**Background**

Machine shops want one robot to load several machine tools along an aisle, where today operators lift the parts. We are to make a six-axis industrial robot arm that travels on its own floor track. We are a machine-building shop. Our mill has 1.6 m of travel, and we have no boring head over 100 mm.

**Goals**

- Handle 35 kg, gripper included, with its centre of gravity up to 150 mm ahead of the tool flange and 100 mm off its axis.
- Reach at least 2,250 mm from the upright axis to the wrist centre, on both sides of the track.
- Joint speeds from base to flange: 170, 140, 170, 250, 250 and 350°/s.
- Travel at least 2.1 m along the track, at 1 m/s. The last machine stands off one end, so the upright axis must come within 300 mm of that end of the frame.
- Pass the level arm over guard sills 950 mm high.
- Repeat within ±0.1 mm at the flange with the track at rest. Track stops repeat within 0.5 mm.
- Bring 6 bar air and at least ten signal wires to the upper arm.

**Constraints**

- 400 units a year; works cost 45,000 dollars without the control cabinet.
- Track and carriage within 5.0 m by 0.8 m, anchored to the floor.
- The arm lifts off the track in one piece with a 750 kg hoist.
- Tool flange to ISO 9409-1-80-6-M8.
- Three-phase 200 V from a separate cabinet.
- No joint may drop its load when power fails. A runaway at full speed must be caught at either end of the track.
- Any motor can be changed without taking the arm apart.
- Indoors, 0 to 40 °C, with oil mist and metal dust.

## Design

**What the load does to a long arm**

I size the links first. The shoulder stands 145 mm ahead of the upright axis. The lower arm is 1,150 mm long, and the wrist centre lies 1,225 mm forward of the elbow and 110 mm above it, 1,230 mm away. Stretched out, that is 145 + 1,150 + 1,230 = 2,525 mm. At the required 2,250 mm the elbow is still bent by about 56°, so the arm can still move outwards quickly.

The worst shoulder moment comes at full stretch. I estimate the masses and their levers from the shoulder as:

- lower arm: 118 kg at 0.5 m
- elbow with its motors: 81 kg at 1.25 m
- forearm: 22 kg at 2.0 m
- wrist: 13 kg at 2.4 m
- load: 35 kg at 2.7 m

These add up to 330 kg m, or 3.24 kN m. The air and wire outlets above the elbow, about 6.5 kg at 1.25 m, add some 0.08 kN m on the shoulder.

**Choices that set the layout**

| Question | Taken | Weighed against it | Why that loses |
|---|---|---|---|
| Shoulder load | Plain serial arm, 141:1 reducer | Balancer or parallel link | More pieces and moving mass than a stronger reducer and motor at the shoulder |
| Wrist motors | Behind the elbow, driving through shafts | In the wrist | 12.6 kg at 1.23 m adds 150 N m and takes the elbow from 960 to about 1,100 N m, over its 1,078 |
| Robot's place | 590 mm ahead of the carriage's middle | Over its middle | The upright axis would stop 820 mm short of the frame's end, instead of 230 |
| Track guide | Cam rollers on ground flat bar | Recirculating-ball rails | They cost more and want long seats true to hundredths; eccentric rollers are set to the rails at assembly |

**Keeping a 0.7 m wide track from tipping**

The upper rollers run 478 mm apart across the track. With the arm out sideways, the moment about the upright axis is 3.7 kN m. The moving weight, about 10 kN, resists with only 10 × 0.239 = 2.4 kN m. Each of the four blocks therefore has a roller under the rail as well as one above it.

With the arm forward, the moment about the carriage's middle is (618 kg × 0.59 m + 378 kg m) × 9.81 = 7.3 kN m. Over the 644 mm between rollers this gives 11 kN. With half the weight, each front roller carries about 8 kN. With the arm out diagonally the worst one carries about 10 kN, against a dynamic rating of 28.5 kN. Side rollers guide the carriage on the rails' edges.

A welded riser puts the robot's mounting face at 720 mm and the shoulder at 1,260 mm. With the lower arm level, its underside is at about 1,090 mm.

**Driving and catching the carriage**

A motor with a 10:1 right-angle gearbox turns a 20-tooth, module 4 pinion on a rack. The gearbox slides in a slot, and a screw sets the mesh.

Two-channel switching stops the drive 70 mm before either buffer. That leaves 2,356 mm of travel out of 2,496. A runaway at 1 m/s carries about 510 J in the carriage and 240 J in rotor and gearbox. But a runaway may reach the motor's 3,500 rpm and carry 750 × (3,500 / 2,390)² = 1,610 J. A hydraulic buffer of 49 mm stroke takes only 1,360 J, so each end has one of 74 mm, which takes 2,040 J and costs 25 mm of travel. At that speed the 70 mm last only 48 ms; whether the drive is off by then is to be tested. If not, the motor at its peak can push with 2.5 × 28.4 × 10 × 0.8 / 0.04 = 14.2 kN, more than the rack's 10 kN. That adds 1,050 J, and the buffer has only 430 J to spare. The flags must then trip sooner, for which the front end has 70 mm to give.

The cable chain's loop runs past the frame's rear end, so a rimmed tray stands out 380 mm to carry it.

**What each axis needs and gets**

| Axis | Needs | Rated / peak | Motor rpm at full speed |
|---|---|---|---|
| Track | 1 m/s, about 1,020 kg | 4 / 10 kN | 2,390 of 3,500 |
| S, upright | Acceleration only | 1,960 / 4,900 N m | 3,470 of 3,500 |
| L, shoulder | about 3,320 N m | 3,724 / 9,310 N m | 3,290 of 3,500 |
| U, elbow | 960 N m | 1,078 / 2,695 N m | 3,430 of 3,500 |
| R, forearm roll | about 130 N m | 156 / 390 N m | 3,400 of 5,000 |
| B, wrist bend | about 130 N m | 153 / 382 N m | 3,470 of 5,000 |
| T, flange | 35 × 9.81 × 0.1 = 34 N m | 98 / 245 N m | 3,325 of 5,000 |

With about 700 kg m² at full stretch, S needs a little over 0.4 s to full speed at peak torque, and more for its own rotor. Cycloidal reducers with their own main bearings carry the joints. The R reducer's bearings take 2,000 N m of tilt, against about 490 N m of static load.

**Three wrist drives on one line**

A 35 mm tube, a 25 mm tube and a 12 mm bar run one inside the other. The outer tube ends at the R reducer. The middle line drives a 2:1 bevel pair on the bend axis. The inner one drives mitre gears and three spur gears to the flange reducer. A bearing halfway along the bar keeps it from whirling: spans of up to 590 mm do so at about 4,200 rpm, and it turns at 3,410 at most.

The forearm's neck is 72 mm across, so that the hand can fold 125° either way. Its bore there is 58 mm, so the section modulus is 21,200 mm³. The load and the hand give 165 N m, or 8 MPa. Sand-cast A356-T6 bears about 60 in fatigue, so aluminium is enough, with room for sudden braking.

**Air and wires through turning joints**

The harness rises through a tube of 62 mm bore in the hollow S reducer. It crosses the L and U axes on their centre lines, so it twists there and isn't pulled. It is clamped in the base, the lower arm, the elbow duct and the elbow housing. An 8 mm air tube and 12 user wires end in a box above the elbow. No cable enters the forearm, which rolls ±360°.

**Making 400 a year**

Dies for cored housings would not pay back at this volume, so the castings are poured in sand, with 2 mm left on machined faces. Gears run slowly enough to go without tooth grinding: the S pair at 11 m/s, the wrist spurs under 8 m/s.

| Pieces | Material | Process, and what it asks |
|---|---|---|
| Base | Cast iron | Sand cast, milled |
| Turret, lower arm, stop blocks | Ductile iron | Cored sand castings; both lower-arm reducer seats cut in one set-up |
| Elbow housing, forearm, bend body, cast covers | Aluminium A356 | Sand cast; light beyond the elbow |
| Motor plate; bend cap | Aluminium 6061-T6 | Laser-cut and bored; turned and milled |
| Frame, carriage, riser | Steel S235 | Sawn and cut, welded, stress-relieved, then faced, the frame on an outside mill |
| Rails, rack | Steel C45 | Hardened, straightened, ground; each rail in three 1,300 mm lengths |
| S gear pair | 42CrMo4 | Hardened and tempered, finish-hobbed last |
| Other spur gears, track pinion | 16MnCr5 | Hobbed, case-hardened, bores ground |
| Outer and middle shafts; inner shaft | S355 tube; 42CrMo4 bar | Sawn, keyseated, ground |
| Tool flange | Steel C45 | Turned, drilled, zinc-plated |

Motors, reducers, bevel gears, bearings, buffers and the track gearbox are bought.

**Building and mending it**

The frame is welded, ground and fitted with its rails, and then the carriage rolls on. Base, S reducer and turret go on as one unit. The L drive and lower arm follow. The upper arm is built on the bench with its U reducer, whose output is then screwed to the lower arm. The bevel pinion, its bearings and the inner shaft form a cartridge that slides into the forearm.

Each wrist motor draws out singly: the two pinions are 44 mm over the teeth, the inner shaft's coupling is 26 mm across, and each passes a 48 mm hole. Brakes sit in the motors, so the arm or hand must be propped before an L, U or wrist motor comes off.

**Check against the brief**

| Target | Verdict |
|---|---|
| 35 kg at 2,250 mm | Met on estimated masses, which are still to be tested by weighing: L needs up to about 3,170 N m, with the lower arm level and the forearm sloping down, and about 3,320 at full stretch. A reducer of 3,136 N m would be 1% and 6% short, and a 28.4 N m motor at 80% efficiency gives only 28.4 × 141 × 0.8 = 3,200 N m. L therefore has a compact reducer rated 3,724 N m, and a 35 N m motor that gives 35 × 141 × 0.8 = 3,950 N m, at more cost and 6 kg more mass |
| Reach, both sides | Met: 2,525 mm, S turns ±180°, less some 25° each way for its stops |
| Joint and track speeds | Met by motor speed; the duty cycle is to be tested |
| 2.1 m travel; 300 mm from the end | Met: 2,356 mm; 230 mm |
| 950 mm sill | Met: about 1,090 mm |
| ±0.1 mm at the flange | To be tested; position is measured only at the motors. Nothing clamps the resting carriage, so the arm's thrust can shift it through the rack's play. Once the mesh is set, that is 0.1 mm at the tightest place and more elsewhere, out of a band of 0.2 mm: a rail clamp must be added first |
| 0.5 mm on the track | To be tested; the rack mesh has 0.24 mm of nominal backlash |
| Air and wires | Met: 8 mm tube, 12 wires |
| 5.0 × 0.8 m | Met: 4.49 × 0.70 m, with the riser at the front stop. The eight feet take M16 floor anchors, whose hold in the buyer's floor is to be worked out |
| 750 kg hoist | Met by mass, an estimated 583 kg with the box. On the turret's two M16 eyes alone it can tip about the line through them, so a third sits on the lower arm's back. It looks upward when the lower arm leans some 50° forward, with the forearm hanging; the balance on all three is to be tested in that pose. Set down so, the arm would tip: its weight lies some 330 mm ahead of the upright axis, the foot ends at 232 mm, and the flange hangs 120 mm below the foot. It therefore goes onto a raised stand, which is still to be drawn, and there as on the track it is bolted down before the slings slacken |
| Flange; 200 V supply | Met: six M8 on an 80 mm circle, with a 50 mm recess; all seven motors run on 200 V |
| Load held without power | Met: the L brake holds 43 × 141 = 6,060 N m, U 2,900, R and B over 260, T 182, at least 1.8 times each need |
| Runaway caught | Met with the drive off: 1,610 J at the motor's top speed, against 2,040; at 1 m/s it is 750 J. The switching time is to be tested |
| Motor change | Met, with the arm propped |
| Oil mist, dust, temperature | To be tested; gear rooms are closed and sealed, but rack and rails lie open and need a cover and wipers before release |
| 45,000 dollars | Not costed, and still to be priced piece by piece; sand castings, flat-bar rails and unground teeth serve it |

Weak spots, of which the first and the rack's length stay open:

- No joint of the arm has a hard stop; the controller limits them. If it fails, the arm can swing into someone, so S, L and U need stops that catch them at full speed and load; S loses some 25° each way, 5° to the stop itself and 20° to slow down in, as its ½ × 700 × 2.97² = 3,090 J would overload the carriage's side rollers in a few.
- The welded frame needs a longer mill than ours to face its pads, and the riser and carriage need a fixture. The frame goes out to a mill with 4 m of travel, and the price into the works cost. The rack, 2,790 mm in one piece, is too long for ours as well: it must be split, or cut outside.
- Reducer seats over 100 mm are milled, so each must be gauged.
- With the rear buffer pressed home, the chain's loop has only 17 mm of tray left.

Open points, not in the model below yet:

- Holding up release: the stops of S, L and U. The place, stroke and damping of each are still to be worked out.
- Also holding it up: the clamp for the resting carriage, whose kind and force are still to be chosen; the cover and wipers for rack and rails; and the rack's split, unless it is cut outside.
- The raised stand for the lifted arm is still to be drawn.

design.py (build123d, millimetres) builds the pieces and their assembly, and ends with product, the parts list, where each made piece names the folder of its shop programs. Its other words: bodies: what moves as one, the first standing still; joins: how the copies of a body hold; joints: a tree, each at 0 in the pose drawn; after: joints that move first; stops: copies that meet at the end of a range; couples: gears, screws, belts and cables; cables: drawn only; order: each copy with the way it comes from, and how far; show: about six seconds of the product at work; stands: false if it is held, hung or bolted down; mounted: what a wall, door or bench holds; slings: cloth or cord fast to two bodies; yearly: how many are made in a year; spec: the ratings, loads, sizes and flows of such a product; drives: what moves each axis; tools: tool points with their payload. Part 1 of 6:

FILE: design.py
import functools
import math

from build123d import *


# Axes and pose
MOUNT_Z = 720
L_X, L_Z = 145, 540
LOWER_ARM, ELBOW_RISE, FOREARM, FLANGE_X = 1150, 110, 1225, 175
LEAN, DROOP, BEND = 38, 41, 73
B_RANGE = 125

# Fits and allowances
STOCK = 2  # on the machined faces of castings
SKIM = 1  # off the seats of carriage and riser, after welding and stress relief
DRAFT = 1.5
PLAY = 0.04  # pilots, off the spigot
GRIP = 0.03  # press fits
SEAT = 0.01  # bearing seats, k5 and N7
TIGHT = 0.01  # keyed gears, k5 in H7; twice that on the tubes
SLIP = 0.02  # keyed bores that slide on
SQUEEZE = 0.12  # of a grommet's wall
LEAD = 0.6  # lead-in chamfers
EDGE, PLASMA_EDGE, CAST_EDGE = 0.4, 1, 1  # off the edges that a hand meets: sawn or laser-cut, plasma-cut, and the faced rims of castings
# Every other milled or ground edge is broken by EDGE at the bench, with a scraper or a stone, before the piece is painted or fitted
LASER_T = 25  # thicker plate is plasma-cut
DIAMOND_STEP = 2  # a small-head pin's shank is this much thicker than its head, so that the piece it places also traps it
DIAMOND_PLAY, DIAMOND_LAND, DIAMOND_WAIST = 0.03, 0.25, 0.75  # off a diamond pin's head; its lands and its width between the reliefs, times the diameter
BACKLASH, WIDE_BACKLASH = 0.02, 0.03  # off each gear of a pair, times the module; the wider one on the track and the S axis
PITCH = {3: 0.5, 4: 0.7, 5: 0.8, 6: 1, 8: 1.25, 10: 1.5, 12: 1.75, 14: 2, 16: 2, 20: 2.5}
CLEAR = {3: 3.4, 4: 4.5, 5: 5.5, 6: 6.6, 8: 9, 10: 11, 12: 13.5, 14: 15.5, 16: 17.5, 20: 22}
SINK = {5: 10, 6: 11, 8: 15, 10: 18, 12: 20, 14: 24, 16: 26, 20: 40}
HEAD = {3: (5.5, 2.5), 4: (7, 3), 5: (8.5, 4), 6: (10, 5), 8: (13, 6), 10: (16, 8), 12: (18, 10), 14: (21, 12), 16: (24, 14), 20: (30, 17)}
HEX = {10: (16, 6.4), 12: (18, 7.5), 20: (30, 12.5)}
KEY_L, KEY, LOW_KEY = 12, (4, 4, 2.5), (5, 3, 1.9)  # width, height and seat: DIN 6885-1 on shafts of 12, DIN 6885-3 on the others
MOTOR_KEYS = {12: (4, 7.5), 16: (5, 10), 22: (6, 13.5), 35: (10, 20.5)}  # width and height from the axis, by shaft
HUB_SCREWS, HUB_SCREW_AT = {22: 5, 35: 8}, (0, 30)  # set screws in the reducers' input gears, by shaft
END_SCREWS = {12: (4, 10, 15, 2), 16: (5, 12, 20, 3), 35: (12, 30, 40, 8)}  # thread, length, and outside and thickness of the hardened washer that clamp a gear on a shaft's end, by shaft
END_GAP = 0.5  # from a shaft's end to that washer, and from a trapped pin's foot to the floor of its hole
CONE_POINT, DOG_POINT = ((0.75, 0), (3, 2.25)), ((2, 0), (2, 3), (2.4, 3), (3, 3.6))  # of M6 set screws, ISO 4027 and ISO 4028


def ring(r, angles, at=(0, 0)):
    return [(at[0] + r * math.cos(math.radians(a)), at[1] + r * math.sin(math.radians(a))) for a in angles]


def spaced(count, first=0):
    return tuple(first + 360 * k / count for k in range(count))


def clusters(first, offsets):
    return [middle + a for middle in spaced(3, first) for a in offsets]


def grid(us, vs):
    return [(u, v) for u in us for v in vs]


def row(count, pitch, middle=0):
    return [middle + (k - (count - 1) / 2) * pitch for k in range(count)]


def rect(u0, u1, v0, v1, r=0):
    return [(u0, v0, r), (u1, v0, r), (u1, v1, r), (u0, v1, r)]


def mirrored(half):
    return [*half, *[(c[0], -c[1], *c[2:]) for c in reversed(half) if c[1]]]


# Track frame, about its middle on the floor
TRACK_X, TRACK_Y = -685, -30
TRACK_L = 3996
SECTION = TRACK_L / 3  # three lengths to a beam, butt-welded and dressed flush, so that the middle one fits the mill
SECTIONS = row(3, SECTION)
RACK_MODULE, RACK_TEETH, PINION_TEETH, PINION_X = 4, 222, 20, -305  # the rack's middle lies as far off the frame's as the pinion off the carriage's
RACK_RATED = 4000  # N on the hardened teeth, and 2.5 times that to start and stop
RACK_L = round(RACK_TEETH * RACK_MODULE * math.pi)
BEAM_W, BEAM_H, BEAM_WALL, BEAM_Y, BEAM_Z = 100, 200, 6, 175, 24
BAR_T, PAD_W, RAIL_W, RAIL_Y, RACK_W = 25, 85, 100, 200, 35
PAD_Y, PAD_Z = BEAM_Y - (BEAM_W - PAD_W) / 2, BEAM_Z + BEAM_H
PAD_STOCK = 5  # milled and ground off the pads of the welded and stress-relieved frame
PAD_ENDS = (-TRACK_L / 2, -750, 750, TRACK_L / 2)  # three lengths to a pad, each within the mill's travel; their butt welds are milled flush, and the middle one laps the beam's
RAIL_Z = PAD_Z + BAR_T
RAIL_TOP = RAIL_Z + BAR_T
RAIL_PITCH, RAIL_HOLE_Y, RAIL_GRIP = 100, 185, 12
RAIL_L = 13 * RAIL_PITCH
RAILS, RAIL_HOLES = row(3, RAIL_L), row(13, RAIL_PITCH)  # three lengths to a rail, ground as a set and butted, so that each fits the mill
PAD_HOLES = [rail + x for rail in RAILS for x in RAIL_HOLES]
RACK_HOLES, RACK_HOLE_Y = row(14, 200), 138
RACK_BACK = RAIL_Y - RAIL_W / 2
RACK_LINE = RACK_BACK - RACK_W + RACK_MODULE
FORK_X, FORK_Z, FORK_W, FORK_H = 215, 112, 180, 80
INSIDE = 2 * BEAM_Y - BEAM_W
CROSS, CROSS_X = 100, row(5, 940)
TRAY_T, TRAY_TOP, TRAY_L = 6.35, 200, 1880
TRAY_OUT, TRAY_RIM = 380, 35  # the tray's end stands out of the frame, and carries the chain's loop when the carriage is at the rear buffer
TRAY_BEND, TRAY_RELIEF, TRAY_CORNER = 8, 4, 3  # the inside radius of its rim, and the depth and radius of the reliefs at its corners
TRAY_NOTCH = (TRAY_T + TRAY_BEND + TRAY_RELIEF - TRAY_OUT, INSIDE / 2 - TRAY_BEND - TRAY_RELIEF)
TRAY_TONGUE = (TRACK_L / 2 - TRAY_L, 116)  # length and half width; it stays clear of the bends
FEET_X, FOOT_W, FOOT_T, FOOT_OUT, FOOT_UNDER, JACK_OUT = row(4, 1213, -27), 120, 20, 125, 50, 78
JACK_HOLE, GUSSET_T, GUSSET = [(0, (FOOT_OUT - FOOT_UNDER) / 2 - JACK_OUT)], 9.53, 108
ANCHOR_HOLE = [(0, (FOOT_OUT - FOOT_UNDER) / 2 - 38)]  # for an M16 floor anchor
STOP_X, STOP_BACK, STOP_FRONT, STOP_W, STOP_H, STOP_FOOT, STOP_WALL, STOP_GRIP = 1850, -70, 88, 64, 88, 30, 26, 17  # from its dowel
STOP_PIN_D, STOP_PIN_DEPTH = 12, 18  # in the rail
BUFFER_D, BUFFER_Z, BUFFER_FLANGE, BUFFER_NOSE, BUFFER_STROKE, BUFFER_HOLES = 45, 58, 10, 20, 74, grid(row(2, 42), row(2, 42))
STRIKER, STRIKER_T = 50, 10
SENSOR_AT, SENSOR_D, SENSOR_L, SENSOR_GAP, SENSOR_LEAD = (-100, RACK_HOLE_Y), 18, 70, 4, 70  # it meets a flag so far before the buffer
FLAG_L, FLAG_W, FLAG_H, FLAG_GRIP, FLAG_HOLES = 160, 20, 45, 20, row(2, 50)

# Carriage and riser, about the middle of the plate's underside
CAR_X, CAR_Z, CAR_L, CAR_W, PLATE_T = -590, 322, 820, 600, 38.1
TRAVEL = STOP_X - STOP_FRONT - BUFFER_NOSE - BUFFER_STROKE - STRIKER_T - CAR_L / 2  # each way from the frame's middle
FLAG_X = [SENSOR_AT[0] + way * (TRAVEL - SENSOR_LEAD + FLAG_L / 2) for way in (-1, 1)]
BLOCK_L, BLOCK_W, BLOCK_H, BLOCK_X, BLOCK_Y = 170, 48, 138, 322, 276
BLOCK_HOLES, BLOCK_SINK = grid((-67, 62), [0]), 21
BLOCK_PINS, BLOCK_PIN_D, BLOCK_PIN_DEPTH, BLOCK_NIPPLE = grid((-49, 76), [12]), 8, 12, -52
ROLLER_D, ROLLER_W, ROLLER_STUD, ROLLER_X, ROLLER_GRIP = 47, 24, 20, -30, 26
ROLLER_Z = [RAIL_TOP + ROLLER_D / 2 - CAR_Z, RAIL_Z - ROLLER_D / 2 - PLAY - CAR_Z]
GUIDE_D, GUIDE_W, GUIDE_STUD, GUIDE_X, GUIDE_Z, GUIDE_GRIP = 40, 20, 18, 20, -71, 22
GUIDE_Y = BLOCK_Y - RAIL_Y - RAIL_W / 2 - GUIDE_D / 2 - PLAY
COLLAR, ECCENTRIC = 4, 1  # the collar of an adjustable roller is so much thicker than its stud, and so far off its axis
RIB_T, RIB_X, RIB_END, RIB_PAD_T = 12.7, (-134, 25), 290, 19.05
RIB_PAD_Y, RIB_BOLT, LEG_PAD, LEG_BOLTS = 253, [(-57, 0)], (150, 45), grid(row(2, 116), [0])  # the pads are bolted down and then welded, so that riser and carriage are faced as one
PINION_AT = (PINION_X, -RACK_LINE + RACK_MODULE * PINION_TEETH / 2)
PINION_W, PINION_L, PINION_Z, DRIVE_AT = 28, 45, RAIL_TOP + 4, (PINION_AT[1] - 90, 106)
GEARBOX, NECK_D = (-372, -238, -251, -30, 158), 92
WHEEL_BULGE = (130, 40)  # diameter and height of the case round the gearbox's output wheel
NECK_SLOT, LUG, LUG_T, LUG_Y = 2, 40, 16, -10  # the gearbox slides toward the rack in a slot, pushed by a screw in a lug
GEARBOX_HOLES = grid((-360, -250), (-236, -42))
BRACKET_X, BRACKET_T, BRACKET_SKIM = -CAR_L / 2 - 2, 24, 0.7  # it hangs on the gearbox, clear of the carriage
BRACKET_PILOT, BRACKET_SEAT, BRACKET_GRIP, BRACKET_HOLES = 70, 6, 9, ring(49, spaced(6), DRIVE_AT)
LEG, LEG_X, LEG_Y, TIE_L = 80, (-15, 305), 160, 240
LEG_WALL, LEG_R = 10, 15  # the riser's gussets end on this wall
RISER_TOP = MOUNT_Z - CAR_Z
RISER_UNDER = RISER_TOP + SKIM - PLATE_T
RISER_X, RISER_W, RISER_NOSE = (248, 862), 584, 92
RISER_AT, RISER_CLAMPS = (-CAR_X, -TRACK_Y), grid((-100, 100), (-100, 0, 100))  # the S axis, and the sunk holes about it that hold the plate on the mill
POST, POST_AT, POST_TOP, POST_PLATE = 60, (-375, 45), 282, 6.35
CHAIN_W, CHAIN_H, CHAIN_PITCH, CHAIN_R, CHAIN_BEND_X, CHAIN_HOLES = 140, 55, 63, 160, -2150, (-22, 22)
CHAIN_AT, FEED_AT, FEED_HOLES, TRAY_EARTH = (150, POST_AT[1]), (280, POST_AT[1]), grid(row(2, 45), row(2, 132)), (280, -75)  # on the tray; the holes of a size 24B surface housing
AIR_X, AIR_HOLES = 42, grid([-20], (-18, 18))

# Servomotors: flange, flange thickness, pilot, hole circle, screw, shaft, shaft length, body length, encoder, whole length
BIG = (180, 18, 114.3, 200, 12, 35, 79, 175, 112, 275)
LONG = (*BIG[:7], 225, 112, 325)  # the L motor, on the same flange and shaft
MEDIUM = (130, 12, 110, 145, 8, 22, 55, 148, 92, 203)
SMALL = (80, 8, 70, 90, 6, 16, 40, 142, 66, 178)
MOTOR_SHOULDER = 6  # of each shaft, from the flange face
TERMINAL_BOX = (22, 62)  # of the big motors: its height, and its middle from the flange face

# The reducers are special versions of catalogue sizes, with flanges and bolt circles to suit the castings
# Cycloidal reducers: output, case, case flange, bore, output flange thickness, and back from the output face:
# case front, flange front, flange back, case back; then case screw, its circle and its places
S_RV = (250, 280, 344, 84, 34, 7, 7, 104, 114, 12, 158, spaced(12, 3))
L_RV = (258, 284, 325, 54, 34, 14, 39, 67, 115, 12, 152, spaced(16, 11.25))
U_RV = (174, 190, 244, 32, 24, 6, 38, 54, 75, 10, 112, spaced(12, 15))
R_RV = (142, 130, 168, 48, 52, 55, 55, 75, 125, 6, 77, spaced(12, 15))
B_RV = (102, 111, 140, 16, 18, 7, 41, 55, 60, 6, 62, spaced(8, 22.5))
T_RV = (96, 106, 134, 16, 14, 3, 17, 31, 43, 5, 60, spaced(8, 22.5))
S_OUT = [(14, ring(100, clusters(30, (-30, -10, 10, 30))))]
L_OUT = [(12, ring(114, clusters(30, row(5, 13)))), (16, ring(90, clusters(30, (-10, 10))))]
U_OUT = [(10, ring(76, clusters(90, row(4, 15))))]
R_OUT = [(8, ring(61, [a + b for a in spaced(4, 45) for b in (-10, 10)]))]
B_OUT = [(5, ring(45, clusters(0, (-27, -10, 10, 27)))), (8, ring(32, spaced(3)))]
T_OUT = [(6, ring(40, (30, 150, 210, 330)))]
S_RATIO, L_RATIO, U_RATIO, R_RATIO, B_RATIO, T_RATIO, TRACK_RATIO = 35, 141, 121, 51, 26, 57, 10
S_RATED, L_RATED, U_RATED, R_RATED, B_RATED, T_RATED = 1960, 3724, 1078, 265, 167, 98  # N m, and 2.5 times that to start and stop
R_TILT = 2000  # N m on the R reducer's main bearings, which carry forearm, wrist and load

# Base, about the S axis on the mounting face
BASE_BOLTS = [*grid((-115, 115), (-192.5, 192.5)), *grid((-200, 200), (-160, 160))]
BASE_CLAMPS = grid((-80, 80), (-203, 203))  # they hold the casting down on the mill
BASE_PINS, BASE_PIN_D, BASE_PIN_DEPTH = [(158, -205), (-158, 205)], 12, 17
FOOT_H, BASE_TOP, BASE_DECK, S_FACE = 32, 132, 102, 128
BASE_NOSE, BASE_TAIL, TAIL_TOP = 232, -388, 140
PANEL_T, PANEL_HOLES, NOSE_HOLES = 4.76, grid((-116, 116), (20, 120)), grid((-100, 100), (20, 108))
PLUGS, PLUG_WAY, PLUG_HOLES = grid(row(3, -54, 26), [70]), rect(-17.5, 17.5, -41, 41, 2), grid(row(2, 32), row(2, 103))  # cut-out and holes of a size 16B bulkhead housing
SIGNAL_AT, SIGNAL_WAY, SIGNAL_HOLES = (-78, 92), 38.5, grid(row(2, 34.9), row(2, 34.9))  # cut-out and holes of a MIL-DTL-26482 square-flange socket, shell 24
UNION_AT, BASE_EARTH = (SIGNAL_AT[0], 34), (-262, 72)
BUNDLE_D, BUNDLE_Z, BUNDLE_HOLES = 26, 24, grid([0], row(2, 40))  # the harness up the arm, and the clamps that hold it
CLAMP_X, CLAMP_T, CLAMP_HOLES, CLAMP_WAYS = -190, 20, grid((-40, 40), [104]), {(16, 58): 27.2, (-16, 58): BUNDLE_D + 0.4, (0, 82): 4.2, (0, 34): 4.2}  # strain relief of the harness
HOOD, HOOD_TOP = (-371, -222, -100, 100), 218
HOOD_HOLES = grid((-357, -236), (-86, 86))
BOARD_AT, BOARD, BOARD_LIFT, BOARD_HOLES = (-262, 0), (50, 100, 1.6), 8, grid((-20, 20), (-45, 45))
BOARD_PLUGS = grid([-14], (-28, -8, 28))  # the pack in use, the next pack, the encoders
CELLS_AT, CELL_HOLES, CELL_WAY = (-328, -15), grid([0], (-42, 42)), (-322, 55)
TUBE_D, TUBE_WALL, TUBE_TOP = 70, 4, 304

# Turret, in the base's coordinates
DISC_R, DISC_Z, DISC_TOP, PEDESTAL_TOP, SIDE_Y, BACK_X = 220, 232, 266, 400, -100, -180
DISC_HOLES = ring(200, (-140, -110, -75, 34, 48, 62, 162, 180))  # they hold the casting down on the mill
RIM_HOLES = ring(200, (-28, -7, 20))
# The S gears run at up to 11 m/s, so their teeth are finish-hobbed in hardened and tempered steel, and no quench follows; they bear 560 MPa on the flank at rated torque
S_MODULE, S_WHEEL, S_PINION, S_GEAR_Z, S_GEAR_W = 2.5, 84, 24, 252, 24
S_BEARING, S_BEARING_Z = (50, 72, 12), 286  # it carries the pinion just above its teeth, and floats in the turret
S_MOTOR_AT = ring(S_MODULE * (S_WHEEL + S_PINION) / 2, [108])[0]
S_PINION_ROOM = 35  # radius of the cored room round the pinion, which lies between two of the reducer's screws
S_GEAR_HOLES = ring(47, spaced(6))
DRUM_R, DRUM_Y, L_FACE, L_MOTOR_Y = 172, -98, -112, 36
EYES, EYE_Z = [(-166, -64), (275, 155)], 618
TOP_LUG, TOP_LUG_Z = (118, 182, -90, -28), 745
WALL_BOSS, WALL_BOSS_Y, WALL_COVER_D, WALL_COVER_T, LUG_HOLE = (-94, 504), -88, 70, 3.04, (272, 702)
WALL_COVER_HOLES = ring(28, spaced(6), WALL_BOSS)
DRUM_HOLES = ring(L_RV[10], (L_RV[11][5], L_RV[11][10]), (L_X, L_Z))  # two of the reducer's screw holes go through
DUCT_HOLES, DUCT_EYE, GUARD_HOLES, GUARD_DUCT_HOLES = grid([-48], (320, 378)), (-48, 336), grid((-88, 200), (288, 380)), grid([-186], (318, 380))
SWITCH_AT, SWITCH_HOLES = (75, 316), grid((52, 98), [316])
S_INLET, S_OUTLET, L_OUTLET, TURRET_LEAD_AT = (S_MOTOR_AT[0], 277), (0, 276), (L_X, L_Z + 125), (168, 336)  # grease ports and the motor leads' way out
TURRET_EARTH = (60, 290)
SHOULDER_Y, SHOULDER_SLOPE, SHOULDER_R = (-322, -268), 29.5, 48
SHOULDER_WAY = (-112, 346)

# Lower arm, about the L axis
ARM_BACK, ARM_FRONT, ARM_OUT, ARM_IN, ARM_TOP_OUT, ARM_WALL = -42, 162, -250, -126, -218, 9
L_SEAT, U_FACE, U_SEAT = -146, -150, -168
L_GREASE, U_GREASE = (108, (-30, 210), (0, 0)), (76, (30, 150), (0, LOWER_ARM))  # radius, angles and centre of inlet and outlet
L_NIPPLES, U_NIPPLES = ring(*L_GREASE), ring(*U_GREASE)
ARM_EYE, ARM_EYE_X = (-188, 660), ARM_BACK - 2  # the third lifting eye, on the arm's back
HATCH_AT, HATCH, HATCH_WAY, HATCH_HOLES = (60, 560), rect(-56, 56, -82, 82, 12), rect(-35, 35, -65, 65, 16), grid(row(2, 92), row(2, 130))  # on the inner side, for the harness's clamp

# Elbow housing, about the U axis
HOUSE_Y, HOUSE_TOP, HOUSE_BACK, HOUSE_FLOOR, NOSE_X, HOUSE_WALL = (-66, 176), 226, -38, -9, 480, 8
U_MOTOR_Y, SHROUD_L, SHROUD_POST, SHROUD_HOLES, U_LEAD_AT = 197, 100, 25, ring(113, spaced(4)), (88, 40)
MOTOR_PLATE_T, COVER_BACK = 15.88, -243
PLATE_HOLES = [(-25, 207), (135, 208), (-49, 25), (153, 24)]
PLATE_PINS, PLATE_PIN_DEPTH, GEAR_PORT, ELBOW_EARTH = [(55, 210), (160, 165)], 12, (0, 150), (95, 198)
COVER_HOLES = grid((-54, 164), (3, 214))
# The wrist's spur gears are small, so that their teeth run at under 8 m/s; they are hobbed and hardened but not ground
WRIST_MODULE, WRIST_PINION, IDLER_TEETH, WRIST_TEETH, WRIST_GEAR_W = 2, 20, 22, 32, 12
IDLER_W, IDLER_BEARING, IDLER_GAP, IDLER_STEM = WRIST_GEAR_W + 2, (12, 28, 12), 1, (9, 10)
MOTOR_ANGLES, MOTOR_WAY = (18, -33), 48  # each wrist motor draws out through the plate with its pinion or coupling
R_MOTOR_AT, B_MOTOR_AT = ring(WRIST_MODULE * (WRIST_TEETH + 2 * IDLER_TEETH + WRIST_PINION) / 2, MOTOR_ANGLES, (0, ELBOW_RISE))
B_GEAR_X, R_GEAR_X, BULKHEAD_X, BULKHEAD_T = 2, 17, 44, 16
IDLERS = list(zip(ring(WRIST_MODULE * (WRIST_TEETH + IDLER_TEETH) / 2, MOTOR_ANGLES, (0, ELBOW_RISE)), (x + WRIST_GEAR_W + 1 + IDLER_GAP for x in (R_GEAR_X, B_GEAR_X))))  # place and face of their bosses
B_REAR, B_SPRING = (25, 42, 9), 2  # the B shaft's floating bearing, and the room of its wave washer
U_SEAL_Y, U_STEADY_Y, U_TUNNEL = -74, -66, 52  # seal and bearing of the U input gear
R_TUNNEL, PARTITION_X = 46, 230  # a cast tunnel and a wall keep the harness off the wrist's shafts
ELBOW_HATCH, HATCH_PAD = Pos(186, 138, 114) * Rot(0, 0, -37.6), 4  # on the slanted left wall, with a clamp for the harness
BAND_X, BAND_Y, VENT_AT = 25, HOUSE_Y[0] - 2.5, (-100, 40)  # the raised band on the right wall, and the motor cover's vent
WRIST_LEAD_AT, WRIST_LEAD_D, U_LEAD_D = (156, 100), 25, 36
ELBOW_CLAMPS = [(100, 195), (105, 152)]  # with the gear room's ports, these holes through both walls hold the casting down on the mill
BRIDGE_ANGLE, BRIDGE_L, BRIDGE_R, BRIDGE_Y = 43, 232, 58, (-96, -227, -245, -285)
BRIDGE_HOLES, BRIDGE_BOLTS = grid((50, 190), (-48, 48)), spaced(4, 45)
BRIDGE_WALL, BRIDGE_CLAMP_AT = 6, (120, 0)
PAD_TOP, BOX_PADS, SPACER_L, BOX_PLATE_T = 230, grid((20, 170), (-35, 45)), 16, 6.35
BOX = (-52, 200, -225, 60, 126)
BOX_HOLES, BOX_LEAD_AT, BOX_GLANDS = grid((-25, 145), (-195, 15)), (95, 5), grid(row(4, 42, -70), [36])

# Forearm and wrist
R_FACE, R_SPIGOT, BARREL_X, BARREL_R, ARM_R, NECK_R = 555, 90, 618, 73, 50, 36
ARM_PADS = (935, 1045)
HEAD_Y, FORK_Y, CHEEK_R, CAP_Y, B_FACE, SIDE_FACE, SIDE_TOP = 42, 45, 87, (-88, -96, -112), -97, 74, 100
CAP_R, CAP_FLOOR = 79.5, -104
CAP_HOLES, CAP_PINS = ring(CAP_R, spaced(12, 15)), ring(CAP_R, spaced(3))
TRUNNION_HOLES, TRUNNION_SEAT = ring(28, spaced(4, 45)), 58
SIDE, SIDE_HOLES = rect(-64, 146, -61, 61, 20), grid((-51, 133), (-48, 48))
SPUR_TEETH, B_BEVELS, MITRE_TEETH, T_FACE, ROOM_Y = 22, (22, 44), 20, 163, 28
MITRE, B_BEVEL = (1.5, MITRE_TEETH, MITRE_TEETH, 7), (WRIST_MODULE, *B_BEVELS[::-1], 12)  # module, teeth, mate's teeth and face width
MITRE_END, MITRE_KEY, MITRE_BACK = 12, 21, 28  # from the apex: a shaft's end, the middle of its key, and the gear's back
B_INPUT_Y, T_INPUT_END = (20, 36, 85), 66  # the reducers' input shafts, from the apex: start, collar and end
LAY_X = WRIST_MODULE * (SPUR_TEETH + IDLER_TEETH)
# The B pinion, its bearings and the T shaft make a cartridge that is built on the bench. Its places count back from the wrist centre.
B_BEARING, B_BEARING_Z, B_SEAL, B_CLIP = (35, 47, 7), (57, 87), (35, 42, 4), (33.9, 38.6, 1.5)  # groove, rim and thickness of a snap ring SW 35
T_BEARING, T_BEARING_Z, T_SEAL, T_CLIP = (12, 24, 6), (35, 74), (15, 21, 3), (11.5, 15, 1)  # DIN 471 12 x 1
T_FLOAT = 0.4  # the end room between the rear T bearing's outer ring and its shoulder
PINION_ROOM, SHANK_Z, SHANK_SCREW = 50, (84, 108), (0, 102)  # the bore that the pinion turns in, and the front shaft's seat in its shank
RETAINER_Z, RETAINER_BEVEL, RETAINER_SCREW_Z = 49, 2.5, 48.5  # two cone-point screws wedge a ring against the outer rings
R_SHAFT, T_SHAFT = (35, 27, 30, 470), (12, 0, -13, FOREARM - MITRE_END)  # outside, bore, from, to
B_SHAFT, B_FRONT_SHAFT = (25, 17, B_GEAR_X, 580), (25, 17, 583, FOREARM - SHANK_Z[0])  # they meet in a sleeve, where the forearm parts from the elbow
B_COUPLING, B_COUPLING_SCREW, SLIDE_KEY_L, SLIDE_KEY_X = (38, R_FACE - 20, 630), (0, 570), 25, 608  # outside, from, to
B_MIDDLE, T_MIDDLE, T_MIDDLE_X = (25, 37, 7), (12, 21, 5), 585  # the bearings halfway along, which keep the shafts from whirling
T_WAIST, SHAFT_LEAD, COUPLING_SCREW = 12.5, (0.25, 1), (0, -25)  # the T shaft's unground length, which its middle bearing stops on
CROSS_BEARING, SPUR_BEARING, CROSS_BEARING_Y = (15, 35, 11), (17, 40, 12), (MITRE_BACK + 1, 58)  # the first floats close behind the mitre gear, the second locates
CROSS_END, CLIP_Y, CROSS_CLIP, CLIP_PLAY = 88, CROSS_BEARING_Y[1] + SPUR_BEARING[2], (42.5, 35.5, 1.75), 0.1  # DIN 472 40 x 1.75
T_IDLER_Y, CHEEK_Y, CHEEK_SEAL = CROSS_END + 1 + IDLER_GAP, 60, (75, 90, 8)
SIDE_PINS, SIDE_PORTS, MITRE_PORTS = [(-55, 32), (138, -37)], grid([LAY_X / 2], (-38, 38)), {"-Y": (-68, (118, 10)), "+Z": (68, (118, 0))}
WRIST_PIN_DEPTH, FLANGE_PIN_DEPTH = 8, 7  # of the pins in the bend body and in the T reducer's carrier
TOOL_HOLES = ring(40, spaced(6))  # ISO 9409-1-80-6-M8

# Home references. Each axis has a reamed hole in both its links; a gauge pin (S, L, U, B) or a gauge with two pins (R, T) joins them in one pose only, and the encoder is set there.
HOME_D, S_HOME, L_HOME, U_HOME = 6, ring(215, [-48]), ring(185, [193]), ring(129, [-30])
R_HOME, B_HOME, T_HOME = (468, 586), CAP_PINS[1:2], [(66, 37)]  # T's gauge goes to a pin hole of the tool flange


# Features. A way is the side that a face looks to; places on it are given on the two other axes, in the order x, y, z.
FEATURES, _current = {}, []


def piece(build):
    """Builds a piece once, and keeps the list of its blank and machined features for the shop."""
    @functools.cache
    @functools.wraps(build)
    def once(*sizes):
        _current.append([])
        part = build(*sizes)
        FEATURES[(build.__name__, *sizes)] = _current.pop()
        return part
    return once


def note(kind, **sizes):
    if _current:
        _current[-1].append({"kind": kind, **sizes})


def point(way, at, level):
    u, v = at[:2]
    return Vector({"X": (level, u, v), "Y": (u, level, v), "Z": (u, v, level)}[way[-1]])


def sign(way):
    return -1 if way[0] == "-" else 1


def frame(way, level, at=(0, 0), spin=0):
    """A place on a face: z looks out of it, and x is turned by spin from the first of the other axes toward the second."""
    return Plane(point(way, at, level), point(way, ring(1, [spin])[0], 0), point(way, (0, 0), sign(way))).location


def on(way, level, places):
    return [frame(way, level, at) for at in places]


def blends(corners):
    """Start, middle and end of the arc at each corner (u, v, radius) of an outline."""
    out = []
    for before, here, after in zip([corners[-1], *corners], corners, [*corners[1:], corners[0]]):
        p, r = Vector(here[:2]), here[2] if len(here) > 2 else 0
        a, b = (Vector(before[:2]) - p).normalized(), (Vector(after[:2]) - p).normalized()
        half = math.radians(a.get_angle(b)) / 2
        out.append([p + a * (r / math.tan(half)), p + (a + b).normalized() * (r / math.sin(half) - r), p + b * (r / math.tan(half))] if r else [p])
    return [[(q.X, q.Y) for q in arc] for arc in out]


def outline(corners, lift):
    arcs = [[lift(q) for q in arc] for arc in blends(corners)]
    edges = []
    for arc, after in zip(arcs, [*arcs[1:], arcs[0]]):
        edges += [Edge.make_three_point_arc(*arc)] if len(arc) == 3 else []
        edges += [Edge.make_line(arc[-1], after[0])] if (arc[-1] - after[0]).length > 1e-5 else []
    return Face(Wire(edges))


def block(axis, start, end, corners, draft=0, edge=0, heel=0, mode=Mode.ADD):
    """An outline extruded along an axis, narrowing by draft; edge and heel round its far and near rims."""
    hand = 1 if (end > start) != (axis == "Y") else -1
    area = sum(a[0] * b[1] - a[1] * b[0] for a, b in zip(corners, [*corners[1:], corners[0]]))
    sketch = outline(corners if area * hand > 0 else corners[::-1], lambda q: Vector(q[0], hand * q[1]))
    with BuildPart(mode=Mode.PRIVATE) as body:
        extrude(sketch, abs(end - start), dir=(0, 0, 1), taper=draft)
        for r, k in ((edge, -1), (heel, 0)):
            if r:
                fillet(body.faces().sort_by(Axis.Z)[k].edges(), r)
    solid = frame(("+" if end > start else "-") + axis, start) * body.part
    if mode != Mode.PRIVATE:
        add(solid, mode=mode)
    return solid


def outer_rim(body):
    """The edges round the faces that look to -y."""
    edges = [e for f in body.faces() if f.normal_at().Y < -0.8 for e in f.edges()]
    return [e for e in edges if edges.count(e) == 1]


def spun(axis, profile, at=(0, 0)):
    sketch = outline(profile, lambda q: point(axis, (at[0] + q[0], at[1]), q[1]))
    with BuildPart(mode=Mode.PRIVATE) as body:
        revolve(sketch, Axis(point(axis, at, 0), point(axis, (0, 0), 1)))
    return body.part


def revolved(axis, profile, at=(0, 0), mode=Mode.ADD):
    """A profile of (radius, level, corner radius) revolved about an axis."""
    add(spun(axis, profile, at), mode=mode)


def rod(axis, start, end, d, at=(0, 0), edge=0, bore=0, mode=Mode.ADD):
    revolved(axis, [(bore / 2, start), (d / 2, start), (d / 2, end, edge), (bore / 2, end)], at, mode)


def sunk(way, level, places, profile, link=Location()):
    """Cuts a profile of (radius, depth) at each place; link is the frame of a slanted face."""
    tool = spun("Z", [(0, -profile[0][1]), *[(r, -depth) for r, depth in profile], *([(0, -profile[-1][1])] if profile[-1][0] else [])])
    add([link * at * tool for at in on(way, level, places)], clean=False, mode=Mode.SUBTRACT)


def tip(d, depth, jig):
    return [(d / 2, depth), (0, depth + d / 2 / math.tan(math.radians(59 if jig else 70)))]


def drilled(way, level, places, d, depth, jig=False, ream=False, sink=0):
    """sink: the diameter of a 90 degree countersink."""
    note("drill", way=way, level=level, places=places, d=d, depth=depth, jig=jig, ream=ream, sink=sink)
    sunk(way, level, places, [*([(sink / 2 + 0.5, -0.5), (d / 2, (sink - d) / 2)] if sink else [(d / 2, -0.5)]), *tip(d, depth, jig)])


def tapped(way, level, places, m, depth, jig=False, pitch=None, link=Location()):
    pitch = pitch or PITCH[m]
    core, below = round(m - pitch + 0.01, 1), depth + 2 * pitch
    note("tap", way=way, level=level, places=places, m=m, pitch=pitch, d=core, depth=below, thread=depth, jig=jig, link=link)
    sunk(way, level, places, [(m / 2, -0.5), (m / 2, depth), (core / 2, depth), *tip(core, below, jig)], link)


def spotfaced(way, level, places, d, over):
    """A flat floor at level, sunk from over above it."""
    note("spotface", way=way, level=level, places=places, d=d, over=over)
    sunk(way, level, places, [(d / 2, -over - 0.5), (d / 2, 0)])


def screw_holes(way, level, places, m, depth, over=0, jig=False):
    """Clearance holes for screws whose heads bear at level."""
    if over:
        spotfaced(way, level, places, SINK[m], over)
    drilled(way, level, places, CLEAR[m], depth + 0.5, jig)


def seat(way, level, d, depth, at=(0, 0), cored=0, lead=LEAD, fit=True):
    """A round seat with its lead-in; cored is the hole that is there before."""
    note("seat", way=way, level=level, at=at, d=d, depth=depth, cored=cored, lead=lead, fit=fit)
    sunk(way, level, [at], [(d / 2 + lead + 0.01 * bool(lead), -0.01), *([(d / 2, lead)] if lead else []), (d / 2, depth)])


def faced(way, level, d, at=(0, 0), cored=0, over=STOCK):
    note("seat", way=way, level=level + sign(way) * over, at=at, d=d, depth=over, cored=cored, lead=0, fit=False)
    sunk(way, level, [at], [(d / 2, -over - 0.5), (d / 2, 0)])


def milled(way, level, corners, over=STOCK, free=False):
    """A flat floor at level within an outline; free if no wall stands round it."""
    note("pocket", way=way, level=level, corners=corners, over=over, free=free)
    block(way[1], level, level + sign(way) * (over + 0.5), corners, mode=Mode.SUBTRACT)


def slotted(way, level, corners, depth):
    """A slot with finished sides, opened from a hole that is there before."""
    note("slot", way=way, level=level, corners=corners, depth=depth)
    block(way[1], level + sign(way) * 0.5, level - sign(way) * depth, corners, mode=Mode.SUBTRACT)


def sawn(axis, length, w, h, wall=0, r=0):
    """A length of flat bar or box section about the origin; w lies along the next axis."""
    note("saw", axis=axis, length=length, section={"type": "box" if wall else "rect", "w": w, "h": h, **({"wall": wall, "r": r} if wall else {})})
    u, v = (h / 2, w / 2) if axis == "Y" else (w / 2, h / 2)
    block(axis, -length / 2, length / 2, rect(-u, u, -v, v, r))
    if wall:
        block(axis, -length / 2, length / 2, rect(wall - u, u - wall, wall - v, v - wall, r - wall), mode=Mode.SUBTRACT)


def plate(axis, start, t, corners, holes=(), windows=()):
    """A flat plate with its cut holes (places, diameter) and windows (outlines). A laser-cut outline is broken on both faces."""
    note("plate", axis=axis, start=start, t=t, corners=corners, holes=holes, windows=windows)
    with BuildPart(mode=Mode.PRIVATE) as blank:
        block(axis, start, start + t, corners)
        if t <= LASER_T:
            broken(blank, axis)
    add(blank.part)
    for places, d in holes:
        sunk("+" + axis, start + t, places, [(d / 2, -1), (d / 2, t + 1)])
    for window in windows:
        block(axis, start - 1, start + t + 1, window, mode=Mode.SUBTRACT)


def broken(body, axis):
    """Breaks the edges of both end faces of a sawn tube or bar, or of a laser-cut plate; this is done at the bench, with a flap disc."""
    ends = body.faces().sort_by(getattr(Axis, axis))
    chamfer([*ends[0].edges(), *ends[-1].edges()], EDGE)


def bevelled(body, axis, corners):
    """Chamfers the plasma-cut outline of a plate on both faces, on the mill."""
    ends = body.faces().sort_by(getattr(Axis, axis))
    for way, face in (("-", ends[0]), ("+", ends[-1])):
        note("edge", way=way + axis, level=getattr(face.center(), axis), corners=corners, size=PLASMA_EDGE)
    chamfer([*ends[0].outer_wire().edges(), *ends[-1].outer_wire().edges()], PLASMA_EDGE)


def steps(rows, start, way):
    """The stepped line of (diameter, up to z), with each outer corner chamfered; way is 1 outside and -1 in a bore."""
    line, radii = [], [d / 2 for d, _ in rows]
    for k, (r, (_, end)) in enumerate(zip(radii, rows)):
        for z, other, into in ((start, radii[k - 1] if k else None, 1), (end, radii[k + 1] if k + 1 < len(rows) else None, -1)):
            corner = [(r - way * LEAD, z), (r, z + into * LEAD)] if r and (other is None or way * (r - other) > 0) else [(r, z)]
            line += corner[::into]
        start = end
    return line


def turned(start, outside, inside=None, bevel=LEAD):
    """A turned blank along z: rows of (diameter, up to z) for its outside and its bore; bevel is the first outer chamfer."""
    outer, inner = steps(outside, start, 1), steps(inside or [(0, outside[-1][1])], start, -1)
    outer[:2] = [(outside[0][0] / 2 - bevel, start), (outside[0][0] / 2, start + bevel)]
    note("turn", outer=outer, inner=inner)
    revolved("Z", [*outer, *reversed(inner)])


def flank(module, teeth, r, backlash):
    """Half the angle of an involute tooth at radius r, in degrees."""
    base, involute = module * teeth / 2 * math.cos(math.radians(20)), lambda a: math.tan(a) - a
    return math.degrees((math.pi / 2 - backlash) / teeth + involute(math.radians(20)) - involute(math.acos(min(base / r, 1))))


def hobbed(module, teeth, start, end, backlash=BACKLASH):
    note("hob", module=module, teeth=teeth, start=start, end=end, backlash=backlash * module)
    pitch = module * teeth / 2
    root, foot, top = pitch - 1.25 * module, max(pitch - 1.25 * module, pitch * math.cos(math.radians(20))), pitch + module + 0.15 * module
    radii = (foot, (foot + top) / 2 - 0.15 * module, top)
    low, high = ([Vector(*ring(r, [side * (180 / teeth - flank(module, teeth, r, backlash))])[0], start - 0.01) for r in radii] for side in (-1, 1))
    half, heel = 180 / teeth - flank(module, teeth, foot, backlash), 0.34 * module * (foot > root + 0.35 * module)
    floor, knee = ([Vector(*ring(r, [side * a])[0], start - 0.01) for side in (-1, 1)] for r, a in ((root, half - math.degrees(0.55 * heel / root)), (root + heel, half)))
    lines = [(a, b) for a, b in [(low[2], high[2]), floor, *zip(floor, knee), *zip(knee, (low[0], high[0]))] if (a - b).length > 1e-6]
    gap = Solid.extrude(Face(Wire([Edge.make_three_point_arc(*low), Edge.make_three_point_arc(*high), *(Edge.make_line(*ends) for ends in lines)])), (0, 0, end - start + 0.02))
    add([Rot(0, 0, a) * gap for a in spaced(teeth, 180 / teeth)], clean=False, mode=Mode.SUBTRACT)


def keyway(w, height, start, end):
    """DIN 6885, D10 wide on an h9 key: it slides on with 0.03 of play at the least."""
    note("broach", w=w + PLAY, to=height + 0.15, start=start, end=end)
    block("Z", start - 0.01, end + 0.01, rect(0, height + 0.15, -(w + PLAY) / 2, (w + PLAY) / 2), mode=Mode.SUBTRACT)


def key_for(d):
    return KEY if d <= 12 else LOW_KEY


def keyseats(d, middles, long=KEY_L):
    w, _, deep = key_for(d)
    for z in middles:
        milled("+X", d / 2 - deep, rect(-w / 2, w / 2, z - long / 2, z + long / 2, w / 2), deep)


def end_hole(way, level, d, jig=False):
    """The thread in a shaft's end, for the screw that clamps its gear."""
    tapped(way, level, [(0, 0)], *END_SCREWS[d][:2], jig)


def key_top(d):
    """Width of the key on a shaft, and its height from the axis."""
    w, high, deep = key_for(d)
    return w, d / 2 - deep + high


def clip_groove(way, at=(0, 0)):
    d, width = CROSS_CLIP[0], CROSS_CLIP[2] + CLIP_PLAY
    note("groove", way=way, level=CLIP_Y + width, at=at, d=d, width=width)
    sunk(way, CLIP_Y + width, [at], [(d / 2, 0), (d / 2, width)])


def notched(u0, u1, v0, v1, cut, r):
    """A rectangle with a square of cut left out at each corner."""
    half = [(u0, v0 + cut, r), (u0 + cut, v0 + cut, cut - r - 2), (u0 + cut, v0, r), (u1 - cut, v0, r), (u1 - cut, v0 + cut, cut - r - 2), (u1, v0 + cut, r)]
    return [*half, *[(u, v0 + v1 - v, q) for u, v, q in reversed(half)]]


def turned_by(corners, angle, at=(0, 0)):
    c, s = ring(1, [angle])[0]
    return [(at[0] + u * c - v * s, at[1] + u * s + v * c, *r) for u, v, *r in corners]


def motor_holes(size, at=(0, 0)):
    return ring(size[3] / 2, spaced(4, 45), at)


def case_holes(size, at=(0, 0)):
    return ring(size[10], size[11], at)


def moved(places, at):
    return [(u + at[0], v + at[1]) for u, v in places]


# The track
@piece
def make_beam():
    with BuildPart() as part:
        sawn("X", SECTION, BEAM_W, BEAM_H, BEAM_WALL, 12)
        broken(part, "X")
    return part.part


@piece
def make_middle_beam():
    with BuildPart() as part:
        sawn("X", SECTION, BEAM_W, BEAM_H, BEAM_WALL, 12)
        z = FORK_Z - BEAM_Z - BEAM_H / 2
        for way in ("+Y", "-Y"):
            milled(way, sign(way) * (BEAM_W / 2 - BEAM_WALL - 1), rect(FORK_X - FORK_W / 2 - 0.2, FORK_X + FORK_W / 2 + 0.2, z - FORK_H / 2 - 0.2, z + FORK_H / 2 + 0.2, 10), BEAM_WALL + 1)
    return part.part


@piece
def make_fork_tube():
    with BuildPart() as part:
        sawn("Y", 2 * BEAM_Y + BEAM_W, FORK_H, FORK_W, 5, 10)
        broken(part, "Y")
    return part.part


@piece
def make_cross_member():
    with BuildPart() as part:
        sawn("Y", INSIDE, CROSS, CROSS, 5, 10)
    return part.part


@piece
def make_tray():
    with BuildPart() as part:
        plate("Z", -TRAY_T, TRAY_T, rect(-TRAY_L / 2, TRAY_L / 2, 1 - INSIDE / 2, INSIDE / 2 - 1, 3))
        tapped("+Z", 0, [*moved(grid([0], CHAIN_HOLES), CHAIN_AT), TRAY_EARTH], 6, TRAY_T + 2.5, jig=True)
        tapped("+Z", 0, moved(FEED_HOLES, FEED_AT), 5, TRAY_T + 2, jig=True)
    return part.part

@piece
def make_tray_end():
    """A pan, about the beams' ends on the tray's face. Its rim continues their inner walls, and its tongue lies on the last cross member."""
    (x, y), (long, wide), half, heel = TRAY_NOTCH, TRAY_TONGUE, INSIDE / 2, TRAY_BEND + TRAY_T
    side = [(half, 0, TRAY_BEND), (half, TRAY_RIM), (half + TRAY_T, TRAY_RIM), (half + TRAY_T, -TRAY_T, heel)]
    across = lambda edge: math.isclose(edge.length, TRAY_T)
    with BuildPart() as part:
        block("X", x, 0, [*side, *[(-u, *rest) for u, *rest in reversed(side)]])
        block("Y", -y, y, [(x, 0), (TRAY_T - TRAY_OUT, 0, TRAY_BEND), (TRAY_T - TRAY_OUT, TRAY_RIM), (-TRAY_OUT, TRAY_RIM), (-TRAY_OUT, -TRAY_T, heel), (x, -TRAY_T)])
        block("Z", -TRAY_T, 0, rect(0, long, -wide, wide))
        fillet(part.edges().filter_by(across).filter_by_position(Axis.X, -TRAY_OUT, x + 1), TRAY_CORNER)
        cut = [face for face in part.faces() if face.edges().filter_by(across)]
        chamfer([edge for face in cut for edge in face.edges() if not across(edge)], EDGE)
    return part.part


@piece
def make_foot():
    with BuildPart() as part:
        sawn("Y", FOOT_OUT + FOOT_UNDER, FOOT_T, FOOT_W)
        tapped("+Z", FOOT_T / 2, JACK_HOLE, 20, FOOT_T + 6, jig=True)
        drilled("+Z", FOOT_T / 2, ANCHOR_HOLE, 18, FOOT_T + 0.5, jig=True)
    return part.part


@piece
def make_foot_gusset():
    with BuildPart() as part:
        plate("X", -GUSSET_T / 2, GUSSET_T, [(0, 0), (0, GUSSET), (-12, GUSSET), (-GUSSET, 12), (-GUSSET, 0)])
    return part.part


def pad_length(start, end):
    """A length of rail pad, about the middle of its bar."""
    half, top = (end - start) / 2, (BAR_T - PAD_STOCK) / 2
    holes = lambda xs, y: grid([x - start - half for x in xs if start < x < end], [PAD_Y - y])
    sawn("X", end - start, PAD_W, BAR_T + PAD_STOCK)
    milled("+Z", top, rect(-half - 1, half + 1, -PAD_W / 2 - 1, PAD_W / 2 + 1), PAD_STOCK, free=True)
    tapped("+Z", top, holes(PAD_HOLES, RAIL_HOLE_Y), 12, BAR_T + 3.5, jig=True)
    tapped("+Z", top, holes([*(PINION_X + x for x in RACK_HOLES), *(x - flag for flag in FLAG_X for x in FLAG_HOLES)], RACK_HOLE_Y), 8, BAR_T + 3, jig=True)


@piece
def make_rear_rail_pad():
    with BuildPart() as part:
        pad_length(*PAD_ENDS[:2])
    return part.part


@piece
def make_rail_pad():
    with BuildPart() as part:
        pad_length(*PAD_ENDS[1:3])
    return part.part


@piece
def make_front_rail_pad():
    with BuildPart() as part:
        pad_length(*PAD_ENDS[2:])
    return part.part


@piece
def make_rail():
    with BuildPart() as part:
        sawn("X", RAIL_L, RAIL_W, BAR_T)
        screw_holes("+Z", RAIL_GRIP - BAR_T / 2, grid(RAIL_HOLES, [RAIL_Y - RAIL_HOLE_Y]), 12, RAIL_GRIP, BAR_T - RAIL_GRIP)
        drilled("+Z", BAR_T / 2, grid(row(2, 2 * (STOP_X - RAIL_L)), [RAIL_Y - RAIL_HOLE_Y]), STOP_PIN_D + 0.1, BAR_T + 1)  # for a stop block's dowel, at whichever end
    return part.part


@piece
def make_rack():
    with BuildPart() as part:
        sawn("X", RACK_L, RACK_W, BAR_T)
        screw_holes("+Z", BAR_T / 2, grid(RACK_HOLES, [RACK_BACK - RACK_W / 2 - RACK_HOLE_Y]), 8, BAR_T, jig=True)
        line, half, slope = RACK_W / 2 - RACK_MODULE, RACK_MODULE * (math.pi / 4 + WIDE_BACKLASH / 2), math.tan(math.radians(20))
        note("rack", module=RACK_MODULE, line=line, length=RACK_L, backlash=WIDE_BACKLASH * RACK_MODULE)
        sides = [(half + slope * y, line + y) for y in (-1.25 * RACK_MODULE, RACK_MODULE + 1)]
        gap = block("Z", -BAR_T, BAR_T, [*sides, *[(-x, y) for x, y in reversed(sides)]], mode=Mode.PRIVATE)
        add([Pos(x, 0, 0) * gap for x in row(RACK_TEETH, math.pi * RACK_MODULE)], mode=Mode.SUBTRACT)
    return part.part


@functools.cache
def stop_block_casting():
    wall = STOP_FRONT - STOP_WALL
    with BuildPart() as part:
        block("Y", -STOP_W / 2, STOP_W / 2, [(STOP_BACK, -STOCK), (STOP_FRONT + STOCK, -STOCK), (STOP_FRONT + STOCK, STOP_H), (wall, STOP_H, 4), (wall, STOP_FOOT, 2), (STOP_BACK, STOP_FOOT, 4)])
        rod("X", wall - 1, STOP_FRONT + STOCK + 1, BUFFER_D + 3, (0, BUFFER_Z), mode=Mode.SUBTRACT)
    return part.part


@piece
def make_stop_block():
    with BuildPart() as part:
        add(stop_block_casting())
        milled("-Z", 0, rect(STOP_BACK - 1, STOP_FRONT + STOCK + 1, -STOP_W / 2 - 1, STOP_W / 2 + 1), free=True)
        drilled("-Z", 0, [(0, 0)], STOP_PIN_D, STOP_FOOT + 2, ream=True)
        milled("+X", STOP_FRONT, rect(-STOP_W / 2 - 1, STOP_W / 2 + 1, -1, STOP_H + 1), free=True)
        tapped("+X", STOP_FRONT, moved(BUFFER_HOLES, (0, BUFFER_Z)), 8, 18)
        screw_holes("+Z", STOP_GRIP, grid(row(2, RAIL_PITCH), [0]), 12, STOP_GRIP, STOP_FOOT - STOP_GRIP)
    return part.part


@piece
def make_overtravel_flag():
    with BuildPart() as part:
        sawn("X", FLAG_L, FLAG_W, FLAG_H)
        screw_holes("+Z", FLAG_GRIP - FLAG_H / 2, grid(FLAG_HOLES, [0]), 8, FLAG_GRIP, FLAG_H - FLAG_GRIP)
    return part.part


def blocks():
    return [Rot(0, 0, side) * Pos(x, -BLOCK_Y) for side in (0, 180) for x in (-BLOCK_X, BLOCK_X)]


def block_holes(holes):
    return [tuple((at * Pos(*hole)).position)[:2] for at in blocks() for hole in holes]


def pads():
    """The places of the pads between the ribs, and of those beside the front legs."""
    return grid([0], (-RIB_PAD_Y, RIB_PAD_Y)), grid([LEG_X[1]], row(2, 2 * LEG_Y + LEG + LEG_PAD[1]))


def pad_bolts():
    return [hole for places, holes in zip(pads(), (RIB_BOLT, LEG_BOLTS)) for at in places for hole in moved(holes, at)]


@piece
def make_carriage_plate():
    corners = rect(-CAR_L / 2, CAR_L / 2, -CAR_W / 2, CAR_W / 2, 4)
    with BuildPart() as part:
        plate("Z", 0, PLATE_T, corners, [([PINION_AT], NECK_D - 6)])
        bevelled(part, "Z", corners)
        drilled("+Z", PLATE_T, grid((-200, 160), (-90, 90)), 9, PLATE_T + 0.5, jig=True)  # drain and clamping holes
        for at in blocks():
            milled("-Z", SKIM, [(*tuple((at * Pos(u, v)).position)[:2], r) for u, v, r in rect(-BLOCK_L / 2 - 5, BLOCK_L / 2 + 5, -BLOCK_W / 2 - 12, BLOCK_W / 2 + ROLLER_W + 6, 10)], SKIM)
        tapped("-Z", SKIM, block_holes(BLOCK_HOLES), 16, 27)
        drilled("-Z", SKIM, block_holes(BLOCK_PINS), BLOCK_PIN_D, PLATE_T, ream=True)
        slotted("-Z", 0, turned_by(rect(-NECK_D / 2, NECK_D / 2, -(NECK_D + NECK_SLOT) / 2, (NECK_D + NECK_SLOT) / 2, NECK_D / 2), 0, PINION_AT), PLATE_T + 0.5)
        tapped("+Z", PLATE_T, pad_bolts(), 12, 24, jig=True)
        tapped("+Z", PLATE_T, GEARBOX_HOLES, 10, 24, jig=True)
        tapped("+Z", PLATE_T, [SENSOR_AT], SENSOR_D, PLATE_T + 2.5, jig=True, pitch=1)
    return part.part


@piece
def make_carriage_skirt():
    with BuildPart() as part:
        plate("Y", -RIB_T / 2, RIB_T, [(-228, 0), (-228, -8), (-150, -102, 5), (150, -102, 5), (228, -8), (228, 0)])
    return part.part


@piece
def make_carriage_rib():
    with BuildPart() as part:
        plate("X", 0, RIB_T, [(-RIB_END, 0), (RIB_END, 0), (RIB_END, RIB_PAD_T), (232, 85, 5), (-232, 85, 5), (-RIB_END, RIB_PAD_T)])
    return part.part


@piece
def make_rib_pad():
    with BuildPart() as part:
        plate("Z", 0, RIB_PAD_T, rect(RIB_X[0] + RIB_T, RIB_X[1], RIB_PAD_Y - RIB_END, RIB_END - RIB_PAD_Y))
        screw_holes("+Z", RIB_PAD_T, RIB_BOLT, 12, RIB_PAD_T, jig=True)
    return part.part


@piece
def make_leg_pad():
    with BuildPart() as part:
        sawn("X", *LEG_PAD, RIB_PAD_T)
        screw_holes("+Z", RIB_PAD_T / 2, LEG_BOLTS, 12, RIB_PAD_T, jig=True)
    return part.part


@piece
def make_gearbox_lug():
    with BuildPart() as part:
        sawn("X", LUG, LUG_T, LUG)
        tapped("+Y", LUG_T / 2, [(0, 0)], 10, LUG_T + 3.5, jig=True)
    return part.part


@piece
def make_striker():
    with BuildPart() as part:
        sawn("Y", STRIKER, STRIKER, STRIKER_T)
    return part.part
